**Kick-off memo: hospital air disinfection robot**

Hospitals want to disinfect the air of wards and corridors while patients and staff are present, and to move the equipment to wherever it is needed. We will develop a mobile robot that drives itself there and treats the room air. Plan for 300 a year.

**Air.** At least 500 m³/h. It must catch airborne germs and inactivate them. Ozone at the outlet may not exceed 0.05 ppm.

**Driving.** 0.8 m/s, and four hours between charges. The buildings have 1:12 ramps, 10 mm sills and wet-mopped floors. From full speed on the level it must stop within 350 mm of sensing a drop.

**Size.** At most 500 mm wide, 1,250 mm high and 60 kg. It must turn on the spot inside a 700 mm circle.

**Handling.** Staff push it by a handle, which must also bear a lift of 540 N. The operating screen must bear 150 N when someone leans on it. A push at the handle of 15% of its weight should not overturn it, as IEC 60601-1 asks.

**Care.** Ward staff change filters without tools. Nothing dangerous may run while the machine is open. The outside is wiped with disinfectant.

**Charging.** Our dock exists. It charges 36 V batteries at 42 V and 5 A, through two level contacts 100 and 146 mm above the floor.

**Money.** Aim for a manufacturing cost of €4,000 and no more than €20,000 of tooling in all.

**Making.** We have a general machine and sheet metal shop with welding and assembly. Regional suppliers offer castings, forgings, extrusions, plastic and rubber moulding, sheet forming, printing in plastic and metal, springs, cut foam, circuit boards and coating.

The designer's answer:

**What the wards and floors ask**

500 m³/h is 0.139 m³/s, drawn through a fine filter in occupied rooms, so all treatment must be enclosed. I plan for 50 kg and check wheels and tipping at a heavier 525 N. A 1:12 ramp then takes 525 / 12 = 44 N. The harder cases are the sill, the emergency stop and a push at the handle.

**Turning inside 700 mm**

The drive axle crosses the middle of a round body 450 mm in diameter. The lower corners of the screen reach furthest, 302 mm from the centre, so it turns in a 604 mm circle. With the drive wheels 150 mm further back, those corners would sweep about 895 mm.

Four 63 mm castors stand 150 mm ahead of and behind the axle, 85 mm to each side. Six wheels can't all touch an uneven floor, so each drive wheel is sprung, with 10 mm of travel up and down. Two springs of 2.5 N/mm press it down with 55 N each. With the unit's own weight that makes 139 N a wheel.

**Motors inside the wheels**

A gearmotor would have to lie inboard, but only 12 mm is free between the suspension slider and the battery tray. A 500 mm body would add 25 mm, still too little. I use bought hub motor kits of 3 N m rated and 8 N m peak in 140 mm wheels. The ramp needs 44 × 0.07 / 2 = 1.5 N m a wheel.

The C45 axle is 15 mm thick with a 9 mm cable bore. At full bump it carries 189 N, 36 mm from the slider: 189 × 36 / 288 mm³ = 24 MPa. The slider runs on two hardened 12 mm posts. Because the tyre stands 52 mm outboard, plain bushes 57 mm long would lose 2 × 0.2 × 52 / 57 = 36% of the wheel load to friction, so I buy ball bushings.

**Air from the sides to the top**

Air enters through two slotted side panels and a small slotted vent at the rear, passes a prefilter and an H13 and carbon cartridge, rises past four ion tubes and leaves by a fan at the top.

- **Filter shape.** A cylinder of 268 mm with 201 mm of open height offers 0.17 m². The largest square panel in a 500 mm body is about 345 mm a side, 0.12 m².
- **Inactivation.** Air passes the 300 mm tubes in about 0.1 s. To give 5 mJ/cm² in that time, UV-C lamps would need 50 mW/cm² throughout, with light traps at both ends. The four tubes take 20 W.
- **Height.** The tubes stand side by side in a 204 x 250 mm duct. Two pairs stacked would add 330 mm and bring the robot to 1,440 mm.
- **Fan.** A bought 250 mm backward-curved impeller hangs on rubber isolators over a spun inlet ring. It holds the duct below room pressure, so any leak admits unfiltered air. Foam therefore seals the duct's ends, back and door, pressed to a set thickness by standoffs or by the length of the uprights.

**Changing the filter by hand**

Four thumb screws free the front door. The cartridge slides in on a lowered seat, its gasket 5.5 mm clear of the bulkhead, until it meets two dowels. A lever turns two acetal cams, which lift it 8 mm and squeeze its gasket from 7.5 to 5 mm. They stop 10 degrees past centre, so no latch is needed. A cartridge slid in at full height would drag its foam. A switch above the filter, three on the covers and one under the dome, which hides the cap's screws, cut fan and high voltage. Two on the base plate, one behind each skirt, open the braking loop. The controller opens it too while any of the other five is released.

**A tower of plates and posts**

A welded frame would need fixtures and straightening, and would close round the filter and duct. Instead, laser-cut plates are stacked on posts sawn from one 19 mm aluminium hexagon. The base plate is 10 mm steel: it keeps weight low and takes threads in its edge for the skirts. The upper plates are mostly aluminium.

The 540 N lift passes through all of this. In the handle's 44 x 14 mm grip, taken as a simple beam between its feet, it gives 540 × 304 / 4 / 847 = 48 MPa. The fan deck is worst: 135 N steps 104 mm sideways from post to upright, giving about 111 MPa across its narrowest section in 5052-H32, which yields at about 190.

**Where the tooling money goes**

An injection mould for a body shell 775 mm tall would use up the €20,000 alone. At 300 a year I form shells, skirts, cap, dome and screen housing from ABS sheet over simple plugs, then trim them and rout or drill their openings. That asks for draft, rounded edges and openings cut afterwards. Single-curved pieces are cut flat and bent: door, light band and vent hot, the steel intake panels in rolls. Hubs are turned, sliders milled, gaskets cut on steel-rule dies. The handle is sand cast, as its section flares towards both feet.

**Battery, cables and stopping**

A 36 V, 25 Ah pack holds 900 Wh, and four hours at a mean 170 W take 680. With the fan at its full 130 W the robot would draw 210 W, so the controller holds the fan to 90 W. Two brass bars on the rear skirt meet the dock.

Two cable trunks pass above the outer edges of the tyres to keyed sockets in the deck and rise outside the duct. Motor leads slide in their clips as the wheels spring. The rear shell's leads have their own plug and service loop.

Bumper, drop sensors, skirt switches and stop button open a loop that makes the motor driver brake with 70 N. That gives 1.3 m/s², or 287 mm from 0.8 m/s including 50 ms of delay. The front drop sensors see the floor 325 mm or more ahead of the castors. Down a ramp it drives at 0.4 m/s.

**Building and servicing**

Wheel units, battery cassette, tower and head are built separately. Castors, electrics and wheel units go on the base plate, then the deck, then the cassette from the rear. The tower, with the head already on it, drops four studs into the deck. Skirts, shells and filter door come last. To change the battery, the rear skirt is set aside, the battery's plug and two thumb screws come out and the cassette slides back.

**Check against the brief**

- **Airflow, germs:** to be tested. I expect about 600 m³/h at the fan's full 130 W and, at the 90 W it is held to, 600 × (90 / 130)^(1/3) = 531. That falls to 500 once the air path resists (531 / 500)³ = 1.2 times as much, so the pressure switch must call for a new filter by then. How soon that comes is to be tested. Inactivation isn't shown: the tubes lie after the filter and can't reach the germs it holds, so a germ-killing filter medium or a treatment ahead of it must be worked out.
- **Ozone:** to be tested. A sensor switches the tubes off at 0.05 ppm, a threshold that must be lowered by its error and delay, but the carbon lies before them and can't remove what they make.
- **Speed, ramp:** met. With about 10 N of rolling drag the ramp takes 54 × 0.07 / 2 = 1.9 of 3 N m a wheel, and at 0.8 m/s 43 of the motors' 240 W.
- **Pushing:** to be tested. On the level the stop button frees the wheels after 1.2 s, and about 10 N should then move it.
- **Four hours:** met with the fan held to 90 W: 810 / 170 = 4.8 hours with a new pack, with the last tenth kept for reaching the dock. At 210 W it would last 3.9. The pack fades with age, and is due for a change once it holds less than 680 / 810 = 84% of its charge.
- **Sill:** to be tested. The front castors need an estimated 153 N and the tyres grip with 278 × 0.6 = 167. But a 70 mm radius wheel needs friction of 0.60 to climb a 10 mm edge from rest, which leaves no margin. Wet floors give less, so it must take sills at a run, at a speed that tests show to carry it over without tipping.
- **Stop:** met by calculation, 287 mm. It needs friction of 70 / 278 = 0.25, to be tested on wet floors.
- **Size, mass:** met, about 451 mm wide, 1,110 high, 604 turning circle, 50 kg planned and 53.5 at the checked weight.
- **Lift:** met by calculation, about 111 of 190 MPa in the fan deck.
- **Screen:** missed at its upper edge. 150 N down on the lower edge gives 150 × 85 / 99 mm³ = 129 MPa in the fan deck's tab, but pressed square into the upper edge 150 × 165 / 99 = 250, unless the shell shares the load. Tab and screen mount must be made stronger.
- **Overturning:** missed. Once the sprung wheels have dropped, the tipping lever is about 0.10 m, so 525 × 0.10 / 1.1 = 48 N at the handle overturns it. The aim is 79 N, which needs 0.165 m. A 500 mm body would add only 0.025. Fixed feet just above sill height must catch it as it leans; their reach, within the 500 mm width, has to be worked out for 79 N and checked against bumper and dock.
- **Filter change, dock:** met, with four thumb screws and a hand lever, and with bars centred 100 and 146 mm above the floor.
- **Nothing dangerous while open:** not shown yet for the fan, which runs on after the cut. It must stand still before a hand can reach it, or be braked; its run-down time is to be tested. Opening a shell, the filter door or the dome, or releasing the filter, cuts fan and high voltage, and the controller then opens the braking loop. The cap can't come off before the dome. Taking off a skirt opens the braking loop, which holds the wheels.
- **Wet floors, wiping:** to be tested. Seals and an O-ring guard the hubs. Alcohol crazes bent acrylic, so the light band needs a plastic that resists it.
- **Cost, tooling:** not costed. Formed covers, one post section, cut sheet and bought motor kits serve both, but the two sums have to be worked out before release.

Other weak spots remain. There is no mechanical brake, so nothing holds the robot on a ramp with a dead battery, and it takes no ramp on its last tenth of charge. Each drive wheel needs a spring-applied brake with a hand release, which takes over only once the driver lets go. It must give more than 1.5 N m but no more than the driver's 70 × 0.07 / 2 = 2.45, or it could pitch the robot forward; room for it must be found. The screen overhangs the 8 mm bumper by 57 mm, so the controller must be made to slow the robot to 0.05 m/s before the screen can reach anything that the distance sensors see. From there it stops in 2.5 + 1.0 = 3.5 mm. How well they see at screen height is to be tested. For what they miss, a safety edge on the screen must also open the braking loop. The bumper's strip, glued under the screen's lower edge, would lead it by only 8 × sin (25° - 5° of draft) = 2.7 mm, so a deeper one has to be worked out.

The model that follows doesn't have the feet, the wheel brakes or the screen's safety edge yet. Next:

1. Work out and draw these three, and the other changes named above.
2. Before release: test these, and all else that is still to be tested above, and work out cost and tooling.

design.py (build123d, millimetres) builds the pieces and their assembly, and ends with product, the parts list, where each made piece names the folder of its shop programs. Its other words: bodies: what moves as one, the first standing still; joins: how the copies of a body hold; joints: a tree, each at 0 in the pose drawn; stops: copies that meet at the end of a range; followers: pushed along until they touch; rolls: how it runs on the floor; springs: their two ends; cables: drawn only; order: each copy with the way it comes from, and how far; show: about six seconds of the product at work; along: threaded on before the wire is fixed; yearly: how many are made in a year; spec: the ratings, loads, sizes and flows of such a product; drives: what moves each axis. Part 1 of 4:

FILE: design.py
"""Mobile hospital air disinfection robot. +x is forward, -y its right side; azimuths count from the front."""
from functools import cache
from math import asin, atan2, cos, degrees, radians, sin, tan

from build123d import *


# ---- Outer skin
BODY_R, WALL, SEAM = 225, 3, 1
SKIRT_Z0, SKIRT_Z1, SKIRT_CURL_R, SKIRT_CURL_Z = 58, 209, 14, 64
BAND_Z0, BAND_H, COVER_T = 210, 22, 2
SHELL_Z0, SHELL_Z1, TAPER_Z, TAPER_R = 248, 1023, 600, 2800
SHOULDER_Z, SHOULDER_R, SHOULDER_ANGLE = 1006, 14, 60
INTAKE_W, INTAKE_TOP, INTAKE_TOP_R, INTAKE_FOOT_R = 170, 518, 35, 15
INTAKE_T, INTAKE_ARC, INTAKE_H, INTAKE_PLAY = 1.5, 52, 302, 0.1
INTAKE_SLOT, INTAKE_COLUMNS, INTAKE_STEP, INTAKE_ROWS = (4.2, 50), 24, 1.7, (314, 368, 422, 476)
VENT_W, VENT_H, VENT_Z, VENT_CORNER, VENT_T, VENT_ARC, VENT_LAP = 242, 82, 338, 6, 2, 70, 8
VENT_SLOT, VENT_GRID, VENT_STEP = (2, 20), (10, 6), (6, 12)
HATCH_W, HATCH_H, HATCH_CORNER, HATCH_NOTCH_R, HATCH_TABS = 338, 304, 16, 10, (45, 315)  # the filter door, in front
CAP_R, CAP_Z0, CAP_FLAT_R, CAP_KNEE, CAP_KNEE_R, CAP_BORE = 176, 1024, 85, (173, 1036), 12, 100
CAP_WALL_PLAY = 0.25  # the shallow cap thins less than the shells
GRILLE_RINGS, GRILLE_W, GRILLE_SECTORS, GRILLE_ARC = (96, 106, 116, 126, 136, 146, 156), 6, 12, 23
DOME_R, DOME_H, DOME_GAP, DOME_T, DOME_FLAT_R, DOME_EDGE_H = 87, 13, 4, 2.5, 14, 7  # 35 mm stay free under the handle
DOME_STUD = (23, 1.5, 12)  # bonded head: diameter, thickness; length of the M6 stud
DOME_BUFFER = (12, 12)  # diameter, height
HANDLE_PATH = ((152, 0), (152, 28), (147, 55), (132, 75), (103, 87), (55, 91), (0, 92))
HANDLE_FOOT, HANDLE_GRIP, HANDLE_SCREW_Y, HANDLE_PLAY = (54, 10), (22, 7), 22, 2  # half width, half thickness
SCREEN_W, SCREEN_H, SCREEN_D, SCREEN_CORNER, SCREEN_T, SCREEN_DRAFT = 190, 180, 18, 18, 2.5, 5
SCREEN_AT, SCREEN_LEAN, VESA, SCREEN_CABLE_D = (236, 0, 929), 25, 75, 16
MOUNT_W, MOUNT_T, MOUNT_TOP, MOUNT_KNEE, MOUNT_Z, MOUNT_PITCH = 94, 2.5, 48, 56, 818, (50, 30)
MOUNT_TAB_W, MOUNT_GAP, MOUNT_STANDOFF_L, MOUNT_SKIN_HOLE = 80, 1, 12, 9.5  # the screen hangs on the frame, clear of the shell
BAR_L, BAR_H, BAR_T, BAR_Z, BAR_SCREW_AZ = 100, 12, 4, (100, 146), 9
BAR_SLEEVE_D, TERMINAL = 6, (9, 4.3, 1)  # the contact is clamped through metal only
BUTTON_AZ, BUTTON_Z, SOCKET_Z = 10, 851, 735
STOP_D, STOP_HEAD_D, STOP_TRAVEL, POWER_D, SOCKET_D, PANEL_PLAY = 22, 33, 4, 19, 16, 0.5
SONAR_D, RECEIVER_D, RECEIVER_Z = 18, 14, 123
SONARS = ((-77, 81), (-25, 130), (25, 130), (77, 81))  # azimuth, height
BUMPER_ARC, BUMPER_Z, BUMPER_H, BUMPER_D, BUMPER_CABLE_D = 144, 106, 18, 8, 6  # 443 wide, from one side sonar to the other
CAMERA, CAMERA_X, CAMERA_WINDOW = (25, 90, 25), 201, (82, 18)
SPEAKER_Z, SPEAKER_D, SPEAKER_H, SPEAKER_PITCH, SPEAKER_HOLE_D = 582, 44, 15, 6, 3
ANTENNA_Y, ANTENNA_D, ANTENNA_H, ANTENNA_STUD = -141, 42, 18, 12

# ---- Wheels and suspension. The castors swivel 4 mm clear of the skirt's rim, and the drive wheels carry 278 of the robot's 525 N:
# they grip with 167 N, and the front castors take 153 to climb a 10 mm sill from rest.
# With its wheels held, 48 to 60 N on the handle overturns it, so it needs the warning sign against leaning.
WHEEL_D, WHEEL_W, TRACK, DROOP, BUMP = 140, 45, 312, 10, 10
CASTOR_X, CASTOR_Y, CASTOR_D, CASTOR_W, CASTOR_H, TRAIL = 150, 85, 63, 25, 82, 18  # swivel axis, height and trail
CASTOR_PLATE, CASTOR_PLATE_T, CASTOR_HOLES, CASTOR_WASHER, CASTOR_SCREW_L = 60, 3, 46, (10, 1), 12  # the screws end 2 mm under the battery tray
HUB_D, HUB_BORE, HUB_MOUTH, HUB_FLOOR, HUB_FACE, HUB_BOSS_D, HUB_BOSS = 112, 100, -20, 16, 21, 44, 29
HUB_STEP_D, HUB_PCD, HUB_SCREWS, COVER_FACE, COVER_BOSS = 94, 106, 6, -24, -31
TYRE_RIB_D, TYRE_RIB_W = 108, 6  # the tyre is stretched over the hub, and its rib lies in a groove
BEARING_D, BEARING_OD, BEARING_W, BEARING_FLOAT, SEAL_OD, SEAL_W = 15, 32, 9, 0.2, 26, 5  # 6002-2RS, lip seal 15 x 26 x 5
BEARING_SEAT = BEARING_OD - 0.02  # N7, for an outer ring that turns
ORING_CORD, GROOVE_D, GROOVE_W, GROOVE_Z = 1.5, 97.6, 2, -19  # O-ring 97 x 1.5
STATOR_D, STATOR_L, STATOR_SLOTS, STATOR_SEAT_D, STATOR_SEAT, AIR_GAP = 90, 20, 18, 20, (-2, 12), 0.5
AXLE_END, AXLE_SHOULDER_D, AXLE_COLLAR_D, AXLE_COLLAR, AXLE_BORE, AXLE_FLAT = -68, 19, 24, -12, 9, 6.5
MOTOR_CABLE_D, CORE_D, SLEEVE_REACH = 6.5, 1.9, 2  # three phases of 0.75 mm2 and nine signal cores
CABLE_SLOT, KEY, KEY_DEPTH, ENCODER_RING = (7, 12, -8.5), (6, 10), 3.5, (50, 36, 2)
KEYWAY_W, STATOR_FIT_D = KEY[0] - 0.02, STATOR_SEAT_D + 0.02  # P9 and n6: key and stator are pressed on
CIRCLIP_D, CIRCLIP_GROOVE, CIRCLIP_T = 18, 1.3, 1.2  # DIN 471 for 19 mm
SLIDER_Y, SLIDER_L, SLIDER_T, SLIDER_Z, LUG_W, LUG_Z, LUG_R = 104, 116, 32, (36, 87), 38, -5.5, 6.5
GUIDE_PITCH, GUIDE_D, BUSH_OD, BUSH_PLAY = 72, 12, 21, 0.04  # long linear ball bushings LMH12L, 12 x 21 x 57
SPIGOT_D, SPIGOT_L, SPIGOT_PLAY, GUIDE_LEAD_IN, SEAT_CHAMFER = 9, 3.5, 0.03, (0.4, 1.5), 0.5  # lead-in: depth, length
BUSH_FLANGE, BUSH_SCREW_PITCH, BUSH_COUNTERBORE = (42, 27, 6), 32, (7.5, 4.1)
AXLE_CAP, CAP_SCREW_PITCH, BUFFER_D, BUFFER_T = (44, 24, 8), 27, 17, 4
SPRING_OD, SPRING_WIRE, SPRING_COILS, SPRING_FREE = 23, 2, 7, 62  # 2.5 N/mm, 55 N each as fitted: at full bump the castors still carry 147 N

# ---- Frame
BASE_T, DECK_T, FLOOR_T, BULKHEAD_T, TOP_T = 10, 4, 2.5, 3, 4
PLATE_R, BULKHEAD_R, FAN_DECK_R, TOP_R = 217, 219, 207, 180
POST_AF, DECK_POST_AT, POST_AT, FAN_POST_AT, POST_THREAD, ACCESS_D = 19, (115, 140), (90, 160), (150, 75), 16, 16
POST_STUD_L = 30
DECK_POST_L, GAP_POST_L, FILTER_POST_L, DUCT_POST_L, FAN_POST_L = 111, 45, 258, 356, 132
WHEEL_NOTCH, LUG_NOTCH = (152, 122), (48, 56)  # width, distance from the middle
TAB_W, TAB_END, SKIN_HOLE = 20, 9, 5.5
BASE_LUGS, BASE_LUG_THREAD = (55, 125, 235, 305), 8  # the skirts are screwed to the plate's edge
DECK_TABS, DECK_TAB_Z = (16, 80, 100, 152, 208, 260, 280, 344), 178  # the battery slides out between the two rear tabs
FLOOR_TABS, INTAKE_TABS, FLOOR_TAB_Z = (59, 121, 239, 301), (90, 270), 274
MID_TABS, MID_TAB_Z = (82, 98, 262, 278), 539
TOP_TABS, TOP_TAB_Z = (70, 110, 250, 290), 982
TRUNK_Y, BUSHING_X, BUSHING_D, BUSHING_BORE, GROMMET_D, GROMMET_BORE = 180, 178, 22, 18, 16, 11
MOTOR_BEND_AT, MOTOR_LEAD_AT, CLIP_STAND, CLIP_BORE = (56, 34), (100, 116), 32, 17
P_CLIP_W, P_CLIP_T, P_CLIP_REACH = 9, 1.2, 9  # band, its thickness with the cushion, from the lead to the screw
SIDE_LEAD_D, SIDE_CLIP_AT = 6, (70, 123)  # the battery's leads and a skirt switch's on the left and the rear skirt's on the right, under the deck
FAN_LEAD_D, FAN_LEAD_Y, FAN_CLIP_X = 5, -5, (-85, -136)  # the outer clip stands beyond the impeller's rim
TRUNK_BEND_X, TRUNK_END, TRUNK_CLIP_X, TRUNK_CLIP_Y = 100, (144, 142), 55, 116  # under the deck the trunks pass outboard of the tyres
CONNECTOR, CONNECTOR_NOSE, TRUNK_PLUG, SHELL_PLUG_AT = (18, 14, 22, 3), (14, 12), (19, 70), (-150, 120)  # socket: barrel, depth, flange, height
LIGHT_LEAD, SCANNER_LEAD, DROP_LEAD, OZONE_LEAD = (172, -52), (-45, -176), (-146, -132), (-125, -125)
COVER_SPACER_AT, CAP_SPACER_R, CAP_SPACER_L, SPOKE_W, TOP_BORE_R, TOP_HUB_R = (130, 110), 68, 30, 24, 132, 30

# ---- Air unit
FILTER_D, FILTER_BORE, FILTER_H, FILTER_CAP_H, MEDIA_D, PLEATS = 280, 200, 225, 12, 268, 48
FILTER_GASKET, FILTER_PULL = (230, 210, 7.5), (28, 44, 3)  # soft foam, renewed with the cartridge and squeezed to 5
BEAM_X, BEAM, BEAM_L, BEAM_SCREW_Y, LIFT_AXIS_H = 90, 16, 280, 60, 9
CAM_D, CAM_W, CAM_THROW, CAM_PAST, CAM_PLAY, CAM_PIN, CAM_SLOT = 22, 16, 4, 10, 0.5, (3, 16), (18, 28)  # it locks 10 degrees past centre
LEVER_D, LEVER_X, LEVER_L, LEVER_BEND, LEVER_PLAY, GRIP = 8, (-102, 185), 95, 16, 0.2, (12, 40, 2)
SEAT, SEAT_T, DOWEL, DOWEL_PLAY = (240, 250, 20), 4, (8, 35), 0.3
DUCT_GASKET_W, DUCT_GASKET_T, DUCT_STANDOFF_L, EARTH_AT = 16, 6.5, 6, (-78, 102)  # squeezed to 4.5
DOOR_GASKET_W, DOOR_GASKET_T, DOOR_STANDOFF_L, DUCT_RELIEF_H = 17, 4, 4, 5  # under the duct's back and its door, squeezed to 2.5
DOORWAY, DOORWAY_Z = (190, 204, 8), 740  # the ion tubes tilt out through it, top first
TUBE_D, TUBE_L, TUBE_AT, SOCKET_OD, SOCKET_H, SOCKET_PITCH = 38, 300, 53, 46, 30, 26
DUCT_L, DUCT_W, DUCT_T, DUCT_BEND, DUCT_LIP, DUCT_FOOT_L = 204, 250, 1.5, 2, 21, 160
DUCT_SCREW_Y, DUCT_FOOT_PITCH, BACK_SCREW_PITCH, HV_HOLE_D, PORT_D = DUCT_W / 2 + 12, 120, 150, 16, 6
RING_THROAT, RING_BEND, RING_H, RING_D, RING_T, RING_SCREW_AT = 160, 14, 22, 226, 1.5, 74
FAN_D, FAN_BLADES, FAN_PCD, FAN_LAP, FAN_FLANGE_H = 250, 7, 58, 3, 14
ISOLATOR_R, ISOLATOR_D, ISOLATOR_H, FAN_BRACKET_T, FAN_BRACKET_D = 100, 20, 20, 3, 100

# ---- Electrics: bought units as (length, width, height), with the pitch of their screws
BATTERY, PAD_T, PAD_GAP, GUARD_T, GUARD_PLAY, GUARD_FOOT, GUARD_LIP = (244, 146, 80), 6, 4, 2, 0.5, 21, (200, 18)
BATTERY_X, BATTERY_PLUG_X, GUARD_SCREW_AT, BATTERY_PAD, PAD_X = -44, -80, (140, 35), (24, 144, 4), 108
TRAY_X, TRAY_W, TRAY_T, TRAY_PULL, TRAY_EAR = (-194, 124), 152, 4, (44, 10, 24), 24  # pull: width, reach, height
TRAY_HOOK_AT, TRAY_MOUTH, TRAY_SCREW_AT = (114, 30), (18, 7), (-156, 90)  # the slots' flared mouths: width, depth
SHOULDER, SHOULDER_THREAD = (8, 5.1, 13, 3.1), 9  # DIN 923 M6 x 5: shoulder and head, 1.1 mm clear of the tray
BRACKET_X, BRACKET_W, BRACKET_T, BRACKET_TOP, BRACKET_FOOT, BRACKET_SCREW_AT = 126, 184, 3, 200, 29, (145, 40)
DRIVER, DRIVER_Z, DRIVER_HOLES, DRIVER_EAR = (150, 97, 31), 152, (138, 80), (12, 4)  # ear: reach, thickness
LEAD_PLUG, LEAD_PLUG_NOSE, PLUG_GRIP, DRIVER_PLUG_ROWS, DRIVER_PLUG_H = (12, 16, 18), (9, 13, 7), 0.04, (-10, 24), 17
COMPUTER, COMPUTER_Z, COMPUTER_HOLES = (120, 100, 40), 670, (75, 75)
ION_SUPPLY, ION_SUPPLY_Z, ION_SUPPLY_HOLES, ION_NOSE = (120, 80, 40), 590, (100, 60), 6
PRESSURE_SWITCH, PRESSURE_Z = (50, 50, 25), 700
GAS_SENSOR, GAS_AT, OZONE_AT, SMALL_PITCH = (40, 24, 15), (48, -186), (-58, -165), 24
COVER_SWITCH, COVER_SWITCH_R, COVER_SWITCH_AZ = (16, 34, 12), 208, (180, 56, 25)  # rear shell, front shell, filter door
SKIRT_SWITCH_AZ, DOME_SWITCH_AZ, DOME_PLUNGER = (40, 140), 247.5, 10.8  # front and rear skirt, clear of the battery tray; the plunger's height above the cap
FILTER_SWITCH_AT, PLUNGER_D = (-130, 0), 4  # over the cartridge's rear rim, which presses it in the last 2 mm of its lift
SCANNER_X, SCANNER_D, SCANNER_HOLES, LIGHT_R = 160, 76, 40, 203
# The front drop sensors see the floor 325 to 410 mm ahead of the castors; a stop from 0.8 m/s takes 287 (50 ms, then 1.3 m/s2).
DROP_AZ, DROP_R, DROP_Z, DROP_TILT, DROP_WINDOW_D, DROP_REAR_X = (-32, 0, 32), 205, 178, 28, 16, -200
DROP_SENSOR, DROP_EARS = (16, 20, 12), (36, 28, 2)
BOARD_T, STANDOFF_L, STANDOFF_D, BOARD_HOLE = 1.6, 10, 4.2, 3.2
POWER_BOARD, POWER_BOARD_Z, POWER_BOARD_HOLES = (180, 92), 152, [(u, v) for u in (-68, 0, 68) for v in (-30, 20)]
AIR_BOARD, AIR_BOARD_Z, AIR_BOARD_HOLES = (120, 70), 578, [(u, v) for u in (-54, 54) for v in (-29, 29)]
POWER_PLUGS = {"battery": (52, -36), "drive": (54, 37), "air": (32, 37), "socket": (12, -36), "bars": (27, -36), "computer": (13, 38),
               "bus": (-3, 38), "driver": (-21, 38), "light": (-37, 38), "stop": (-50, 37), "power": (-63, 37),
               "sonar": (-78, -39), "drop": (-48, -39), "bumper": (-28, -39), "receiver": (-14, -39), "skirts": (80, -8)}  # no two alike
PLUG_PEGS, PLUG_PEG_D = [(POWER_PLUGS["bars"][0] + u, POWER_PLUGS["bars"][1] - 2.3) for u in (-6.2, 6.2)], 3  # of a Molex Mega-Fit header
AIR_PLUGS = {"supply": (-53, 10), "ion": (-52, -12), "fan": (-18, 28), "bus": (22, 28), "pressure": (53, 15), "gas": (53, 0), "ozone": (53, -15),
             "cover": (0, -27), "dome": (38, 28)}  # no two alike

# ---- Metric screws: clearance hole, pitch, and heads as (diameter, height, key)
HUB_THREAD, CAP_THREAD, GUIDE_THREAD, HANDLE_THREAD, BUSH_THREAD, BEAM_THREAD = 7.5, 13, 18, 14, 10, 8  # depths of blind threads
CLEAR = {3: 3.4, 4: 4.5, 5: 5.5, 6: 6.6}
PITCH = {3: 0.5, 4: 0.7, 5: 0.8, 6: 1.0}
BUTTON_HEAD = {3: (5.7, 1.65, 2), 4: (7.6, 2.2, 2.5), 5: (9.5, 2.75, 3), 6: (10.5, 3.3, 4)}
CAP_HEAD = {3: (5.5, 3, 2.5), 4: (7, 4, 3), 5: (8.5, 5, 4), 6: (10, 6, 5)}
HEAD_FLANGE = {4: (9.4, 0.8), 6: (13.6, 1.2)}
SUNK_HEAD_D, THUMB_HEAD = 9, (16, 3.5)  # M4: ISO 10642, DIN 653
CLINCH_HOLE, STANDOFF_M4_D, RUBBER_GRIP = 5.4, 7.1, 1.03

# ---- Heights that follow from the stack (undersides)
HALF_ARC = 180 - degrees(SEAM / BODY_R)
AXLE_Z = WHEEL_D / 2
BASE_Z = CASTOR_H
DECK_Z = BASE_Z + BASE_T + DECK_POST_L
FLOOR_Z = DECK_Z + DECK_T + GAP_POST_L
MID_Z = FLOOR_Z + FLOOR_T + FILTER_POST_L
FAN_DECK_Z = MID_Z + BULKHEAD_T + DUCT_POST_L
TOP_Z = FAN_DECK_Z + BULKHEAD_T + FAN_POST_L
BASE_UP, DECK_UP, FLOOR_UP = BASE_Z + BASE_T, DECK_Z + DECK_T, FLOOR_Z + FLOOR_T
MID_UP, FAN_DECK_UP, TOP_UP = MID_Z + BULKHEAD_T, FAN_DECK_Z + BULKHEAD_T, TOP_Z + TOP_T
COVER_Z = BAND_Z0 + BAND_H
CAP_UP = TOP_UP + CAP_SPACER_L + WALL
DOME_Z = CAP_UP + DOME_GAP
DOME_POST_L = DOME_Z + DOME_H - DOME_T - DOME_STUD[1] - TOP_UP
FAN_Z = TOP_Z - ISOLATOR_H - FAN_BRACKET_T
FAN_H = FAN_Z - (FAN_DECK_UP + RING_H - FAN_LAP)
DUCT_GAP = DUCT_STANDOFF_L - DUCT_T
DUCT_Z, DUCT_H = MID_UP + DUCT_GAP, DUCT_POST_L - 2 * DUCT_GAP
GUARD_H, GUARD_X, GUARD_Y = BATTERY[2] + 2 * PAD_GAP, BATTERY[0] / 2 + PAD_GAP, BATTERY[1] / 2 + GUARD_PLAY
TRAY_UP, DOOR_GAP = BASE_UP + TRAY_T, DOOR_STANDOFF_L - DUCT_T
BUSH_Z = AXLE_Z + SLIDER_Z[1]
SPRING_L = DECK_Z - BUSH_Z - BUSH_FLANGE[2]
LIFT_Z, CAM_X = FLOOR_UP + LIFT_AXIS_H, BEAM_X - BEAM / 2 - CAM_PLAY - CAM_W / 2
LEVER_DIP = degrees(asin((LIFT_AXIS_H - GRIP[0] / 2) / (LEVER_L + GRIP[2])))  # at both ends of its swing the grip lies on the floor
SEAT_Z = LIFT_Z + CAM_THROW * cos(radians(CAM_PAST)) + CAM_D / 2
FILTER_Z, SEAT_DROP, SEAT_RISE = SEAT_Z + SEAT_T, SEAT_Z - FLOOR_UP - BEAM, LIFT_Z + CAM_THROW + CAM_D / 2 - SEAT_Z
HATCH_ARC = 2 * degrees(asin(HATCH_W / 2 / BODY_R) - SEAM / BODY_R)
FLAT_Z = SLIDER_Y - TRACK / 2
ON_BASE = (Align.CENTER, Align.CENTER, Align.MIN)
HANGING = (Align.CENTER, Align.CENTER, Align.MAX)
UP, DOWN, FRONT, REAR, LEFT, RIGHT = (0, 0, 1), (0, 0, -1), (1, 0, 0), (-1, 0, 0), (0, 1, 0), (0, -1, 0)


# ======================================================================== geometry helpers
def polar(r, azimuth, z=0.0):
    return Vector(r * cos(radians(azimuth)), r * sin(radians(azimuth)), z)


def corners(x, y):
    return [(x, y), (-x, y), (-x, -y), (x, -y)]


def skin_lean(z):
    return degrees(asin(max(z - TAPER_Z, 0) / TAPER_R))


def skin_r(z):
    return BODY_R - TAPER_R * (1 - cos(radians(skin_lean(z))))


def on_skin(azimuth, z, depth=0.0):
    """The plane that touches the outer skin there, sunk by depth; its normal points outward."""
    lean = radians(skin_lean(z))
    normal = polar(cos(lean), azimuth, sin(lean))
    return Plane(polar(skin_r(z), azimuth, z) - normal * depth, x_dir=polar(1, azimuth + 90), z_dir=normal)


def sag(width, z):
    """How far a flat face of this width stands off the hollow side of the skin."""
    return width ** 2 / (8 * (skin_r(z) - WALL - 1))


def radial_plane(azimuth):
    return Plane((0, 0, 0), x_dir=polar(1, azimuth), z_dir=polar(1, azimuth - 90))


def strip(points, thickness, radius):
    """Section of a bent sheet: its middle follows the points, radius is the inside of each bend."""
    points = [Vector(p) for p in points]
    ways = [(b - a).normalized() for a, b in zip(points, points[1:])]
    sides, rounds = {1: [], -1: []}, []
    for point, before, after in zip(points, [ways[0], *ways], [*ways, ways[-1]]):
        mitre = Vector(-before.Y - after.Y, before.X + after.X) / (1 + before.dot(after)) * (thickness / 2)
        turn = before.cross(after).Z
        for side in sides:
            sides[side].append(point + mitre * side)
            if abs(turn) > 1e-6:
                rounds.append((sides[side][-1], radius if turn * side > 0 else radius + thickness))
    with BuildSketch() as section:
        Polygon(*sides[-1], *sides[1][::-1], align=None)
        for corner, r in rounds:
            fillet(section.vertices().sort_by_distance(corner)[0], r)
    return section.sketch


def turned(*points):
    """Half section for a revolve about z, from (diameter, z) points."""
    with BuildSketch(Plane.XZ) as section:
        Polygon(*[(d / 2, z) for d, z in points], align=None)
    return section.sketch


def drill(planes, d, depth):
    """Holes that go into the work from each plane."""
    with Locations(*planes):
        Cylinder(d / 2, depth, align=HANGING, mode=Mode.SUBTRACT)


def pierce(planes, d, reach=8):
    with Locations(*planes):
        Cylinder(d / 2, 2 * reach, mode=Mode.SUBTRACT)


def tap(planes, d, depth):
    """Blind tapped holes, drilled four pitches deeper than their thread."""
    drill(planes, d, depth)
    drill(planes, d - PITCH[d], depth + 4 * PITCH[d])


def level(points, z, way=UP):
    return [Plane((x, y, z), x_dir=FRONT, z_dir=way) for x, y in points]


def spots(plane, points, lift=0.0):
    return [Plane(plane.from_local_coords((u, v, lift)), x_dir=plane.x_dir, z_dir=plane.z_dir) for u, v in points]


def flipped(planes, behind=0.0):
    return [Plane(p.origin - p.z_dir * behind, x_dir=p.x_dir, z_dir=-p.z_dir) for p in planes]


def grid(pitch):
    return corners(pitch[0] / 2, pitch[1] / 2)


def pair(pitch):
    return [(-pitch / 2, 0), (pitch / 2, 0)]


def mirrored(x, y):
    return [(x, -y), (x, y)]


def tab_face(azimuth, z, behind=0.0):
    """Outer face of a bent tab that carries the skin, at its screw."""
    return on_skin(azimuth, z, WALL + behind + sag(TAB_W, z) + 0.05)


def bend_tab(face, azimuth, plate_z, thickness, radius, rim, end=TAB_END, width=TAB_W):
    """Adds a tab with its two bend reliefs to the rim of a round plate."""
    middle = radial_plane(azimuth).to_local_coords(face.origin - face.z_dir * thickness / 2)
    along = radial_plane(azimuth).to_local_coords(face.y_dir)
    z = plate_z + thickness / 2
    corner = middle + along * ((z - middle.Y) / along.Y)
    setback = (radius + thickness / 2) * tan(radians((middle - corner).get_angle(Vector(1, 0))) / 2)
    root = min(corner.X - setback - thickness, rim - thickness)
    with Locations(Rot(0, 0, azimuth) * Pos(root, 0, z)):
        Box(40, width + 2 * thickness, thickness, align=(Align.MIN, Align.CENTER, Align.CENTER), mode=Mode.SUBTRACT)
        with GridLocations(0, width + thickness, 1, 2):
            Cylinder(thickness / 2, thickness, mode=Mode.SUBTRACT)
    section = strip([(root, z), corner, middle + (middle - corner).normalized() * end], thickness, radius)
    extrude(radial_plane(azimuth) * section, width / 2, both=True)


def shrunk(outline, inset):
    return Face(outline.wires()[0].offset_2d(-inset)) if inset else outline


def formed_wall(outline, wall, z0, z1, start=0, arc=360):
    """A wall of revolution between outline(0) and outline(wall), trimmed to its two rims."""
    with BuildSketch() as section:
        add(outline(0))
        add(outline(wall), mode=Mode.SUBTRACT)
        with Locations((0, z0)):
            Rectangle(2 * BODY_R, z1 - z0, align=Align.MIN, mode=Mode.INTERSECT)
    return Solid.revolve(radial_plane(start) * section.face(), arc, Axis.Z)


def both_sides(*half):
    with BuildSketch() as outline:
        Polygon(*half, *[(-x, y) for x, y in half[::-1] if x], align=None)
    return outline.sketch


def rounded_at(outline, *rounds):
    for (x, y), r in rounds:
        outline = outline.faces()[0].fillet_2d(r, [outline.vertices().sort_by_distance((side * x, y, 0))[0] for side in (1, -1)])
    return outline


# ======================================================================== faces and hole patterns that several pieces share
DECK_POSTS, POSTS = corners(*DECK_POST_AT), corners(*POST_AT)
FAN_POSTS = corners(*FAN_POST_AT)
GUIDES = [(s * x, -s * SLIDER_Y) for s in (1, -1) for x in (-GUIDE_PITCH / 2, GUIDE_PITCH / 2)]
CASTORS = corners(CASTOR_X, CASTOR_Y)
CASTOR_SCREWS = [(x + u, y + v) for x, y in CASTORS for u, v in grid((CASTOR_HOLES, CASTOR_HOLES))]
TRUNKS = [(0, -TRUNK_Y), (0, TRUNK_Y)]
ANTENNA_LEAD = (0, -(TOP_BORE_R + TOP_R) / 2)
FAN_DECK_BUSHINGS, DECK_BUSHINGS = [*pair(2 * BUSHING_X), ANTENNA_LEAD, OZONE_LEAD], [LIGHT_LEAD, SCANNER_LEAD]
SCANNER_SCREWS = [(SCANNER_X + u, v) for u, v in grid((SCANNER_HOLES, SCANNER_HOLES))]
GAS_SCREWS, OZONE_SCREWS = ([(x + u, y) for u, _ in pair(SMALL_PITCH)] for x, y in (GAS_AT, OZONE_AT))
CAMERA_SCREWS = [(CAMERA_X, v) for v, _ in pair(SMALL_PITCH)]
COVER_SWITCHES = [Plane(polar(COVER_SWITCH_R, a, MID_UP), x_dir=polar(1, a), z_dir=UP) for a in COVER_SWITCH_AZ]
FILTER_SWITCH = level([FILTER_SWITCH_AT], MID_UP)
SKIRT_SWITCHES = [Plane(polar(COVER_SWITCH_R, a, BASE_UP), x_dir=polar(1, a), z_dir=UP) for a in SKIRT_SWITCH_AZ]
DOME_SWITCH = [Plane(polar(CAP_SPACER_R, DOME_SWITCH_AZ, CAP_UP - WALL), x_dir=polar(1, DOME_SWITCH_AZ), z_dir=DOWN)]
SKIRT_SWITCH_SCREWS, DOME_SWITCH_SCREWS = ([tuple(p.from_local_coords((0, v)))[:2] for p in switches for v, _ in pair(SMALL_PITCH)] for switches in (SKIRT_SWITCHES, DOME_SWITCH))
COVER_SWITCH_SCREWS = [tuple(p.from_local_coords((0, v)))[:2] for p in COVER_SWITCHES + FILTER_SWITCH for v, _ in pair(SMALL_PITCH)]
BEAM_SCREWS = corners(BEAM_X, BEAM_SCREW_Y)
DOWEL_Y = ((FILTER_D / 2 + DOWEL[0] / 2 + DOWEL_PLAY) ** 2 - BEAM_X ** 2) ** 0.5  # the seat's guides are the cartridge's rear stops too
DOWELS = mirrored(-BEAM_X, DOWEL_Y)
TRAY_HOOKS, TRAY_SCREWS, MOTOR_LEADS = mirrored(*TRAY_HOOK_AT), mirrored(*TRAY_SCREW_AT), mirrored(*MOTOR_LEAD_AT)
GUARD_SCREWS = [(BATTERY_X + x, y) for x, y in corners(*GUARD_SCREW_AT)]
BRACKET_SCREWS = [*mirrored(*BRACKET_SCREW_AT), (BRACKET_SCREW_AT[0], 0)]
SIDE_CLIPS = [Plane((x, y, DECK_Z), x_dir=(y, 0, 0), z_dir=DOWN) for x, y in corners(*SIDE_CLIP_AT)]
FAN_CLIPS = level([(x, FAN_LEAD_Y) for x in FAN_CLIP_X], FAN_Z + FAN_BRACKET_T)
SIDE_CLIP_SCREWS, FAN_CLIP_SCREWS = ([tuple(p.from_local_coords((0, P_CLIP_REACH)))[:2] for p in clips] for clips in (SIDE_CLIPS, FAN_CLIPS))
DROP_REAR_SCREWS = mirrored(DROP_REAR_X, DROP_EARS[1] / 2)
BUSH_SCREWS = [(x + u, 0) for x, _ in pair(GUIDE_PITCH) for u, _ in pair(BUSH_SCREW_PITCH)]
TUBES = corners(TUBE_AT, TUBE_AT)
SOCKET_SCREWS = [(x + u, y) for x, y in TUBES for u, _ in pair(SOCKET_PITCH)]
DUCT_SCREWS = corners(DUCT_FOOT_PITCH / 2, DUCT_SCREW_Y)
RING_SCREWS = corners(RING_SCREW_AT, RING_SCREW_AT)
DIAGONALS = (45, 135, 225, 315)
ISOLATORS = [tuple(polar(ISOLATOR_R, a))[:2] for a in DIAGONALS]
CAP_SPACERS = [tuple(polar(CAP_SPACER_R, a))[:2] for a in DIAGONALS]
FAN_SCREWS = [tuple(polar(FAN_PCD / 2, a))[:2] for a in DIAGONALS]
HANDLE_SCREWS = corners(HANDLE_PATH[0][0], HANDLE_SCREW_Y)
HUB_HOLES = [tuple(polar(HUB_PCD / 2, 360 * k / HUB_SCREWS))[:2] for k in range(HUB_SCREWS)]

BASE_FACES = [tab_face(a, BASE_Z + BASE_T / 2) for a in BASE_LUGS]
DECK_FACES = [tab_face(a, DECK_TAB_Z) for a in DECK_TABS]
FLOOR_FACES = [tab_face(a, FLOOR_TAB_Z) for a in FLOOR_TABS + HATCH_TABS]
INTAKE_FACES = [tab_face(a, FLOOR_TAB_Z, INTAKE_T + INTAKE_PLAY) for a in INTAKE_TABS]
MID_FACES = [tab_face(a, MID_TAB_Z, INTAKE_T + INTAKE_PLAY) for a in MID_TABS] + [tab_face(a, MID_TAB_Z) for a in HATCH_TABS]
DROP_FACES = [Plane(polar(DROP_R, a, DROP_Z), x_dir=polar(1, a + 90), z_dir=polar(cos(radians(DROP_TILT)), a, -sin(radians(DROP_TILT)))) for a in DROP_AZ]
DROP_SCREWS = [s for face in DROP_FACES for s in spots(face, pair(DROP_EARS[1]))]
DROP_WINDOWS = [on_skin(a, DROP_Z - (BODY_R - WALL / 2 - DROP_R) * tan(radians(DROP_TILT))) for a in DROP_AZ]
TOP_FACES = [tab_face(a, TOP_TAB_Z, 0.1) for a in TOP_TABS]
MOUNT_FOOT = on_skin(0, MOUNT_Z, -MOUNT_GAP)
MOUNT_FACE, MOUNT_SCREWS = MOUNT_FOOT.offset(BULKHEAD_T - MOUNT_STANDOFF_L), grid(MOUNT_PITCH)

SKIRT_SCREWS = [on_skin(a, z) for tabs, z in ((BASE_LUGS, BASE_Z + BASE_T / 2), (DECK_TABS, DECK_TAB_Z)) for a in tabs]
SHELL_SCREWS = [on_skin(a, z) for tabs, z in ((FLOOR_TABS, FLOOR_TAB_Z), (MID_TABS, MID_TAB_Z), (TOP_TABS, TOP_TAB_Z)) for a in tabs]
HATCH_HOLES = [(a, z) for z in (FLOOR_TAB_Z, MID_TAB_Z) for a in (-HATCH_TABS[0], HATCH_TABS[0])]
BAR_SCREWS = [on_skin(180 + a, z) for z in BAR_Z for a in (-BAR_SCREW_AZ, BAR_SCREW_AZ)]
STOP_FACE, POWER_FACE, SOCKET_FACE = on_skin(180 + BUTTON_AZ, BUTTON_Z), on_skin(180 - BUTTON_AZ, BUTTON_Z), on_skin(180, SOCKET_Z)
SCREEN_FACE = Plane(SCREEN_AT, x_dir=LEFT, z_dir=(cos(radians(SCREEN_LEAN)), 0, sin(radians(SCREEN_LEAN))))
SCREEN_CABLE_Z, BUMPER_LEAD = 916, on_skin(0, BUMPER_Z)
CAP_SLOPE = atan2(CAP_UP - CAP_KNEE[1], CAP_KNEE[0] - CAP_FLAT_R)
ANTENNA_FACE = Plane((0, ANTENNA_Y, CAP_UP + (ANTENNA_Y + CAP_FLAT_R) * tan(CAP_SLOPE)), x_dir=FRONT, z_dir=(0, -sin(CAP_SLOPE), cos(CAP_SLOPE)))

BRACKET_REAR = Plane((BRACKET_X, 0, DRIVER_Z), x_dir=RIGHT, z_dir=REAR)
BRACKET_FRONT = Plane((BRACKET_X + BRACKET_T, 0, POWER_BOARD_Z), x_dir=LEFT, z_dir=FRONT)
BATTERY_FACE = Plane((BATTERY_X, 0, TRAY_UP + PAD_GAP))
BATTERY_SOCKET = Plane((BATTERY_PLUG_X, BATTERY[1] / 2, BATTERY[2] / 2), x_dir=UP, z_dir=LEFT)
DRIVER_SOCKETS = [Plane((s * (DRIVER[0] / 2 - DRIVER_EAR[0]), v, DRIVER_PLUG_H), x_dir=UP, z_dir=(s, 0, 0))
                  for v in DRIVER_PLUG_ROWS for s in (1, -1)]  # right motor, left motor, signals, supply
DUCT_FRONT = Plane((DUCT_L / 2 + DUCT_T, 0, COMPUTER_Z), x_dir=LEFT, z_dir=FRONT)
DUCT_LEFT = Plane((0, DUCT_W / 2 + DUCT_T, ION_SUPPLY_Z), x_dir=REAR, z_dir=LEFT)
DUCT_RIGHT = Plane((0, -DUCT_W / 2 - DUCT_T, PRESSURE_Z), x_dir=FRONT, z_dir=RIGHT)
DUCT_REAR = Plane((-DUCT_L / 2 - DUCT_T, 0, DUCT_Z + DUCT_H / 2), x_dir=RIGHT, z_dir=REAR)
BACK_SCREWS = spots(DUCT_REAR, [(s * DUCT_SCREW_Y, k * BACK_SCREW_PITCH) for s in (-1, 1) for k in (-1, 0, 1)])
BACK_GASKETS = spots(DUCT_REAR, pair(2 * DUCT_SCREW_Y), -DUCT_T - (DOOR_GAP + DOOR_GASKET_T) / 2)
AIR_BOARD_SEAT, DOOR_SEAT = spots(DUCT_REAR, [(0, z - DUCT_REAR.origin.Z) for z in (AIR_BOARD_Z, DOORWAY_Z)])
DOOR = (DOORWAY[0] + 2 * DOOR_GASKET_W, DOORWAY[1] + 2 * DOOR_GASKET_W, DOORWAY[2])
DOOR_HOLES = [(i * (DOORWAY[0] + DOOR_GASKET_W) / 2, j * (DOORWAY[1] + DOOR_GASKET_W) / 2) for i in (-1, 0, 1) for j in (-1, 0, 1) if i or j]
POWER_BOARD_FACE, AIR_BOARD_FACE = BRACKET_FRONT.offset(STANDOFF_L - BRACKET_T), AIR_BOARD_SEAT.offset(STANDOFF_L - DUCT_T)
WHEEL_FACES = [Plane((0, -s * TRACK / 2, AXLE_Z), x_dir=(s, 0, 0), z_dir=(0, -s, 0)) for s in (1, -1)]


def half(planes, side):
    return [p for p in planes if p.origin.X * side > 0]


FRONT_SKIRT_HOLES = [(half(SKIRT_SCREWS, 1), SKIN_HOLE), ([on_skin(*s) for s in SONARS], SONAR_D), ([BUMPER_LEAD], BUMPER_CABLE_D), (DROP_WINDOWS, DROP_WINDOW_D)]
REAR_SKIRT_HOLES = [(half(SKIRT_SCREWS, -1), SKIN_HOLE), (BAR_SCREWS, BAR_SLEEVE_D + PANEL_PLAY), ([on_skin(180, RECEIVER_Z)], RECEIVER_D)]
SPEAKER_HOLES = [on_skin(degrees(i * SPEAKER_PITCH / BODY_R), SPEAKER_Z + j * SPEAKER_PITCH) for i in range(-2, 3) for j in range(-2, 3) if abs(i * j) < 4]
FRONT_SHELL_HOLES = [(half(SHELL_SCREWS, 1), SKIN_HOLE), (spots(on_skin(0, MOUNT_Z, 1), MOUNT_SCREWS), MOUNT_SKIN_HOLE),
                     ([on_skin(0, SCREEN_CABLE_Z)], SCREEN_CABLE_D), (SPEAKER_HOLES, SPEAKER_HOLE_D)]
REAR_SHELL_HOLES = [(half(SHELL_SCREWS, -1), SKIN_HOLE), ([STOP_FACE], STOP_D + PANEL_PLAY), ([POWER_FACE], POWER_D + PANEL_PLAY), ([SOCKET_FACE], SOCKET_D + PANEL_PLAY)]


# ======================================================================== skin
def wall_r(z, inset):
    return skin_r(z) - inset / cos(radians(skin_lean(z)))


CROWN_ROWS = [TAPER_Z + (SHOULDER_Z - TAPER_Z) * k / 6 for k in range(7)]


def shell_outline(inset):
    """The barrel, run on past both rims as the forming tool needs it."""
    lean, angle, foot = radians(skin_lean(SHOULDER_Z)), radians(SHOULDER_ANGLE), SHELL_Z0 - 20
    crown = [(wall_r(z, inset), z) for z in CROWN_ROWS]
    end = Vector(skin_r(SHOULDER_Z), SHOULDER_Z) - Vector(cos(lean), sin(lean)) * SHOULDER_R + Vector(cos(angle), sin(angle)) * (SHOULDER_R - inset)
    with BuildSketch() as outline:
        with BuildLine():
            FilletPolyline((0, foot - 40), (BODY_R - inset, foot), crown[0], radius=12)
            ThreePointArc(*crown[::3])
            TangentArc(crown[-1], end, tangent=(-sin(lean), cos(lean)))
            Line(end, (0, end.Y + end.X / tan(angle)))
            mirror(about=Plane.YZ)
        make_face()
    return outline.sketch


def crown_section(side, z):
    with BuildSketch(Plane.XY.offset(z)) as section:
        with BuildLine():
            outer, inner = (CenterArc((0, 0), wall_r(z, inset), 90 * (1 - side) - HALF_ARC / 2, HALF_ARC) for inset in (0, WALL))
            Line(outer @ 0, inner @ 0)
            Line(outer @ 1, inner @ 1)
        make_face()
    return section.sketch


def skirt_outline(inset):
    top, curl = SKIRT_Z1 + 20, (BODY_R - 30, SKIRT_CURL_Z - 30)
    outline = both_sides((0, 0), curl, (BODY_R, SKIRT_CURL_Z), (BODY_R, top), (0, top + 40))
    return shrunk(rounded_at(outline, (curl, 20), ((BODY_R, SKIRT_CURL_Z), SKIRT_CURL_R), ((BODY_R, top), 12)), inset)


def cap_outline(inset):
    foot = (CAP_KNEE[0] + 3 * (CAP_R - CAP_KNEE[0]), CAP_KNEE[1] + 3 * (CAP_Z0 - CAP_KNEE[1]))
    outline = both_sides(foot, CAP_KNEE, (CAP_FLAT_R, CAP_UP))
    return shrunk(rounded_at(outline, (CAP_KNEE, CAP_KNEE_R), ((CAP_FLAT_R, CAP_UP), 60)), inset)


def dome_outline(inset):
    with BuildSketch() as outline:
        with BuildLine():
            Line((0, DOME_H), (DOME_FLAT_R, DOME_H))
            TangentArc((DOME_FLAT_R, DOME_H), (DOME_R - 1, DOME_EDGE_H), tangent=(1, 0))
            Polyline((DOME_R - 1, DOME_EDGE_H), (DOME_R + 2, -2 * DOME_EDGE_H), (0, -2 * DOME_EDGE_H))
            mirror(about=Plane.YZ)
        make_face()
    return shrunk(rounded_at(outline.sketch, ((DOME_R - 1, DOME_EDGE_H), 6)), inset)


def half_skin(outline, side, z0, z1):
    """The front or rear half of a formed wall, trimmed at the seam."""
    return formed_wall(outline, WALL, z0, z1, 90 * (1 - side) - HALF_ARC / 2, HALF_ARC)


def intake_notch():
    foot = SHELL_Z0 - 10
    outline = both_sides((INTAKE_W, foot), (INTAKE_W, SHELL_Z0), (INTAKE_W / 2, SHELL_Z0), (INTAKE_W / 2, INTAKE_TOP))
    return rounded_at(outline, ((INTAKE_W / 2, SHELL_Z0), INTAKE_FOOT_R), ((INTAKE_W / 2, INTAKE_TOP), INTAKE_TOP_R))


def hatch_notch():
    top = (HATCH_W / 2, SHELL_Z0 + HATCH_H + SEAM)
    return rounded_at(both_sides((HATCH_W / 2, SHELL_Z0 - 20), top), (top, HATCH_NOTCH_R))


def vent_window():
    with BuildSketch() as window:
        with Locations((0, VENT_Z)):
            RectangleRounded(VENT_W, VENT_H, VENT_CORNER)
    return window.sketch


def shell(side, window, holes):
    with BuildPart() as piece:
        add(half_skin(shell_outline, side, SHELL_Z0, TAPER_Z))
        loft([crown_section(side, z) for z in CROWN_ROWS])
        add(half_skin(shell_outline, side, SHOULDER_Z, SHELL_Z1))
        extrude(Plane.XZ * intake_notch(), 2 * BODY_R, both=True, mode=Mode.SUBTRACT)
        extrude(Plane.YZ * window, 2 * BODY_R, both=True, mode=Mode.SUBTRACT)
        for planes, d in holes:
            pierce(planes, d)
    return piece.part


def make_front_shell():
    return shell(1, hatch_notch(), FRONT_SHELL_HOLES)


def make_rear_shell():
    return shell(-1, vent_window(), REAR_SHELL_HOLES)


def skirt(side, holes):
    with BuildPart() as piece:
        add(half_skin(skirt_outline, side, SKIRT_Z0, SKIRT_Z1))
        for planes, d in holes:
            pierce(planes, d)
    return piece.part


def make_front_skirt():
    return skirt(1, FRONT_SKIRT_HOLES)


def make_rear_skirt():
    return skirt(-1, REAR_SKIRT_HOLES)


def rolled(outer_r, thickness, z0, height, arc, mode=Mode.ADD):
    """Adds a piece of a cylinder's wall, centred on azimuth 0."""
    with BuildSketch(radial_plane(-arc / 2)) as section:
        with Locations((outer_r - thickness / 2, z0 + height / 2)):
            Rectangle(thickness, height)
    revolve(section.sketch, Axis.Z, arc, mode=mode)


def cut_slots(planes, length, width, rotation):
    with BuildSketch(*planes) as slots:
        SlotOverall(length, width, rotation)
    extrude(slots.sketch, 10, both=True, mode=Mode.SUBTRACT)


INTAKE_R = BODY_R - WALL - INTAKE_PLAY
INTAKE_SLOTS = [(INTAKE_STEP * (k - (INTAKE_COLUMNS - 1) / 2), z) for k in range(INTAKE_COLUMNS) for z in INTAKE_ROWS]
INTAKE_HOLES = [(0, FLOOR_TAB_Z), (MID_TABS[0] - 90, MID_TAB_Z), (MID_TABS[1] - 90, MID_TAB_Z)]
VENT_SLOTS = [(VENT_STEP[0] * (i - (VENT_GRID[0] - 1) / 2), VENT_Z + VENT_STEP[1] * (j - (VENT_GRID[1] - 1) / 2)) for i in range(VENT_GRID[0]) for j in range(VENT_GRID[1])]


def make_light_band():
    with BuildPart() as piece:
        rolled(BODY_R, WALL, BAND_Z0, BAND_H, HALF_ARC)
    return piece.part


def make_intake_panel():
    with BuildPart() as piece:
        rolled(INTAKE_R, INTAKE_T, SHELL_Z0, INTAKE_H, INTAKE_ARC)
        cut_slots([on_skin(*s) for s in INTAKE_SLOTS], INTAKE_SLOT[1], INTAKE_SLOT[0], 90)
        pierce([on_skin(*s) for s in INTAKE_HOLES], SKIN_HOLE)
    return piece.part


def make_rear_vent():
    with BuildPart() as piece:
        rolled(BODY_R - WALL, VENT_T, VENT_Z - VENT_H / 2 - VENT_LAP, VENT_H + 2 * VENT_LAP, VENT_ARC)
        cut_slots([on_skin(*s) for s in VENT_SLOTS], VENT_SLOT[1], VENT_SLOT[0], 0)
    return piece.part


CAMERA_Z = MID_UP + CAMERA[2] / 2


def make_filter_door():
    length, width = CAMERA_WINDOW
    arc = degrees((length - width) / (BODY_R - WALL / 2))
    with BuildPart() as piece:
        rolled(BODY_R, WALL, SHELL_Z0, HATCH_H, HATCH_ARC)
        fillet([e for e in piece.edges() if abs(e.length - WALL) < 1e-3], HATCH_CORNER)
        rolled(BODY_R + 1, WALL + 2, CAMERA_Z - width / 2, width, arc, Mode.SUBTRACT)
        pierce([on_skin(a, CAMERA_Z) for a in (-arc / 2, arc / 2)], width)
        pierce([on_skin(*s) for s in HATCH_HOLES], SKIN_HOLE)
    return piece.part


def make_charging_bar():
    with BuildPart() as piece:
        rolled(BODY_R + BAR_T, BAR_T, -BAR_H / 2, BAR_H, degrees(BAR_L / BODY_R))
        fillet([e for e in piece.edges() if abs(e.length - BAR_T) < 1e-3], BAR_H / 2 - 1)
        pierce([on_skin(a, 0) for a in (-BAR_SCREW_AZ, BAR_SCREW_AZ)], 4)
    return piece.part


def make_chassis_cover():
    with BuildPart() as piece:
        Cylinder(BODY_R, COVER_T, align=ON_BASE)
        pierce(level(POSTS + TRUNKS, 0), POST_AF + 5)
        pierce(level([(SCANNER_X, 0)], 0), SCANNER_D + 2)
        pierce(level(corners(*COVER_SPACER_AT), 0), SKIN_HOLE)
    return piece.part


# Fewer rings in the sectors of the handle's feet and of the antenna.
GRILLE_AZ = [360 * k / GRILLE_SECTORS for k in range(GRILLE_SECTORS)]
GRILLE_SHORT = {0: 4, 30: 6, 150: 6, 180: 4, 210: 6, 270: 2, 330: 6}
GRILLE_SLOTS = [(r, a) for a in GRILLE_AZ for r in GRILLE_RINGS[:GRILLE_SHORT.get(a)]]


def handle_openings():
    with BuildSketch() as openings:
        with Locations(*pair(2 * HANDLE_PATH[0][0])):
            Ellipse(HANDLE_FOOT[1] + HANDLE_PLAY, HANDLE_FOOT[0] + HANDLE_PLAY)
    return openings.sketch


def make_top_cap():
    with BuildPart() as piece:
        add(formed_wall(cap_outline, WALL, CAP_Z0, CAP_UP + 1))
        with BuildSketch(Plane.XY.offset(CAP_Z0)):
            Circle(CAP_BORE / 2)
            add(handle_openings())
            for r, a in GRILLE_SLOTS:
                SlotArc(Edge.make_circle(r, Plane.XY, a - GRILLE_ARC / 2, a + GRILLE_ARC / 2), GRILLE_W)
        extrude(amount=40, mode=Mode.SUBTRACT)
        pierce(level(CAP_SPACERS, CAP_UP), SKIN_HOLE)
        pierce(level(DOME_SWITCH_SCREWS, CAP_UP), CLEAR[3])
        pierce(DOME_SWITCH, PLUNGER_D + 2)
        pierce([ANTENNA_FACE], ANTENNA_STUD + PANEL_PLAY)
    return piece.part


def make_dome():
    with BuildPart() as piece:
        add(formed_wall(dome_outline, DOME_T, 0, DOME_H + 1))
    return piece.part


@cache
def handle_body():
    """An arch of oval section that flares from the grip to both feet."""
    points = [(x, 0, z) for x, z in HANDLE_PATH] + [(-x, 0, z) for x, z in HANDLE_PATH[-2::-1]]
    path, steps = Edge.make_spline([Vector(p) for p in points], [Vector(UP), Vector(DOWN)]), 28
    with BuildPart() as body:
        for k in range(steps + 1):
            flare = (1 - cos(radians(180 * abs(2 * k / steps - 1)))) / 2
            with BuildSketch(Plane(path @ (k / steps), x_dir=LEFT, z_dir=path % (k / steps))):
                Ellipse(*[grip + (foot - grip) * flare for foot, grip in zip(HANDLE_FOOT, HANDLE_GRIP)])
        loft()
    return body.part


def make_handle():
    with BuildPart() as piece:
        add(handle_body())
        tap(level(HANDLE_SCREWS, 0, DOWN), 6, HANDLE_THREAD)
    return piece.part

def screen_body(inset, depth):
    """The screen's tray with its back on z = 0, made smaller by inset."""
    def section(z):
        less = inset / cos(radians(SCREEN_DRAFT)) + (SCREEN_D - z) * tan(radians(SCREEN_DRAFT))
        return SCREEN_W - 2 * less, SCREEN_H - 2 * less, SCREEN_CORNER - less
    with BuildPart() as body:
        with BuildSketch(Plane.XY.offset(inset)):
            RectangleRounded(*section(inset))
        extrude(amount=depth - inset, taper=-SCREEN_DRAFT)
        fillet(body.edges().group_by(Axis.Z)[0], 7 - inset)
    return body.part


SCREEN_HOLES = [(level(grid((VESA, VESA)), 0), CLEAR[4]), (level([(0, 0)], 0), SCREEN_CABLE_D)]  # VESA 75


def make_screen_housing():
    with BuildPart() as piece:
        add(screen_body(0, SCREEN_D))
        add(screen_body(SCREEN_T, SCREEN_D + 1), mode=Mode.SUBTRACT)
        for planes, d in SCREEN_HOLES:
            pierce(planes, d)
    return piece.part


def make_screen_mount():
    back, foot = SCREEN_FACE.offset(-MOUNT_T / 2), MOUNT_FOOT.offset(MOUNT_T / 2)
    top, knee = back.from_local_coords((0, MOUNT_TOP)), back.from_local_coords((0, -MOUNT_KNEE))
    heel = foot.origin + foot.y_dir * ((knee.Z - foot.origin.Z) / foot.y_dir.Z)
    toe = foot.from_local_coords((0, -MOUNT_PITCH[1] / 2 - TAB_END))
    with BuildPart() as piece:
        extrude(Plane.XZ * strip([(p.X, p.Z) for p in (top, knee, heel, toe)], MOUNT_T, MOUNT_T), MOUNT_W / 2, both=True)
        fillet([e for e in piece.edges() if abs(e.length - MOUNT_T) < 1e-3 and e.geom_type == GeomType.LINE and not toe.Z + 2 < e.center().Z < top.Z - 2], 6)
        pierce(spots(back, grid((VESA, VESA))), CLEAR[4], MOUNT_T)
        pierce([back], SCREEN_CABLE_D, MOUNT_T)
        pierce(spots(foot, MOUNT_SCREWS), CLEAR[4], MOUNT_T)
    return piece.part


# ======================================================================== frame
def disc(radius, z, thickness):
    with Locations((0, 0, z)):
        Cylinder(radius, thickness, align=ON_BASE)


def make_base_plate():
    with BuildPart() as piece:
        with BuildSketch(Plane.XY.offset(BASE_Z)):
            Circle(PLATE_R)
            for face, azimuth in zip(BASE_FACES, BASE_LUGS):
                with Locations(Pos(face.origin.X, face.origin.Y) * Rot(0, 0, azimuth)):
                    RectangleRounded(TAB_W, TAB_W, 2, align=(Align.MAX, Align.CENTER))
            for width, start in (WHEEL_NOTCH, LUG_NOTCH):
                with Locations((0, start + 75), (0, -start - 75)):
                    RectangleRounded(width, 150, 6, mode=Mode.SUBTRACT)
            with Locations(*mirrored(0, POST_AT[1])):
                SlotCenterToCenter(2 * POST_AT[0], ACCESS_D, mode=Mode.SUBTRACT)  # the tower's nuts take a socket from below, or a spanner from the side
        extrude(amount=BASE_T)
        tap(BASE_FACES, 4, BASE_LUG_THREAD)
        drill(level(TRAY_HOOKS, BASE_UP), 6, BASE_T)
        drill(level(CASTOR_SCREWS, BASE_UP), 5, BASE_T)
        drill(level(TRAY_SCREWS, BASE_UP), 4, BASE_T)
        drill(level(DROP_REAR_SCREWS, BASE_UP), 3, BASE_T)
        drill(level(SKIRT_SWITCH_SCREWS, BASE_UP), CLEAR[3], BASE_T)
        drill(level(GUIDES, BASE_UP), SPIGOT_D, BASE_T)
        drill(level(DECK_POSTS, BASE_UP), CLEAR[6], BASE_T)
        drill(level(BRACKET_SCREWS, BASE_UP), CLEAR[4], BASE_T)
        drill(level(MOTOR_LEADS, BASE_UP), BUSHING_D, BASE_T)  # a motor's plug passes before its slit grommet goes in
        drill(level([DROP_LEAD], BASE_UP), GROMMET_D, BASE_T)
    return piece.part


def make_deck():
    with BuildPart() as piece:
        disc(PLATE_R, DECK_Z, DECK_T)
        for face, azimuth in zip(DECK_FACES, DECK_TABS):
            bend_tab(face, azimuth, DECK_Z, DECK_T, DECK_T + 1, PLATE_R)
        for face, azimuth in zip(DROP_FACES, DROP_AZ):
            bend_tab(face, azimuth, DECK_Z, DECK_T, DECK_T + 1, PLATE_R, width=DROP_EARS[0])
        pierce(DECK_FACES + level(SIDE_CLIP_SCREWS, DECK_Z), CLINCH_HOLE)
        pierce(DROP_SCREWS, 3, DECK_T + 1)
        pierce(level(DECK_POSTS + POSTS, DECK_Z), CLEAR[6])
        pierce(level(GUIDES, DECK_Z), SPIGOT_D)
        pierce(level(TRUNKS, DECK_Z), CONNECTOR[0] + PANEL_PLAY)
        pierce(level(DECK_BUSHINGS, DECK_Z), GROMMET_D)
        pierce(level(SCANNER_SCREWS, DECK_Z), CLEAR[4])
        pierce(level(corners(*COVER_SPACER_AT), DECK_Z), 4)
    return piece.part


def make_filter_floor():
    with BuildPart() as piece:
        disc(BULKHEAD_R, FLOOR_Z, FLOOR_T)
        for face, azimuth in zip(FLOOR_FACES + INTAKE_FACES, FLOOR_TABS + HATCH_TABS + INTAKE_TABS):
            bend_tab(face, azimuth, FLOOR_Z, FLOOR_T, FLOOR_T, BULKHEAD_R)
        pierce(FLOOR_FACES + INTAKE_FACES, CLINCH_HOLE)
        pierce(level(POSTS, FLOOR_Z), CLEAR[6])
        pierce(level(TRUNKS, FLOOR_Z), TRUNK_PLUG[0] + 3)
        pierce(level(BEAM_SCREWS, FLOOR_Z), CLEAR[4])
        pierce(level(GAS_SCREWS, FLOOR_Z), CLEAR[3])
        with BuildSketch(*level(pair(2 * CAM_X), FLOOR_Z)):
            RectangleRounded(*CAM_SLOT, 2)
        extrude(amount=FLOOR_T, mode=Mode.SUBTRACT)
    return piece.part


def make_middle_bulkhead():
    with BuildPart() as piece:
        disc(BULKHEAD_R, MID_Z, BULKHEAD_T)
        with BuildSketch(Plane.XY.offset(MID_Z)) as opening:
            Circle(FILTER_BORE / 2)
            for x, y in TUBES:
                SlotCenterPoint((2 * x, 2 * y), (x, y), SOCKET_OD, mode=Mode.SUBTRACT)
            fillet([v for v in opening.vertices() if abs(Vector(v).length - FILTER_BORE / 2) < 1e-3 and abs(v.Y) > 1], 4)
        extrude(amount=BULKHEAD_T, mode=Mode.SUBTRACT)
        for face, azimuth in zip(MID_FACES, MID_TABS + HATCH_TABS):
            bend_tab(face, azimuth, MID_Z, BULKHEAD_T, BULKHEAD_T + 1, BULKHEAD_R)
        pierce(MID_FACES, CLINCH_HOLE)
        pierce(level(POSTS, MID_Z), CLEAR[6])
        pierce(level(TRUNKS, MID_Z), BUSHING_D)
        pierce(level([SHELL_PLUG_AT], MID_Z), CONNECTOR[0] + PANEL_PLAY)
        pierce(level(SOCKET_SCREWS + DUCT_SCREWS, MID_Z), CLEAR[4])
        pierce(level(CAMERA_SCREWS + COVER_SWITCH_SCREWS, MID_Z), CLEAR[3])
        pierce(level([FILTER_SWITCH_AT], MID_Z), PLUNGER_D + 2)
        pierce(level([EARTH_AT], MID_Z), 4)
    return piece.part
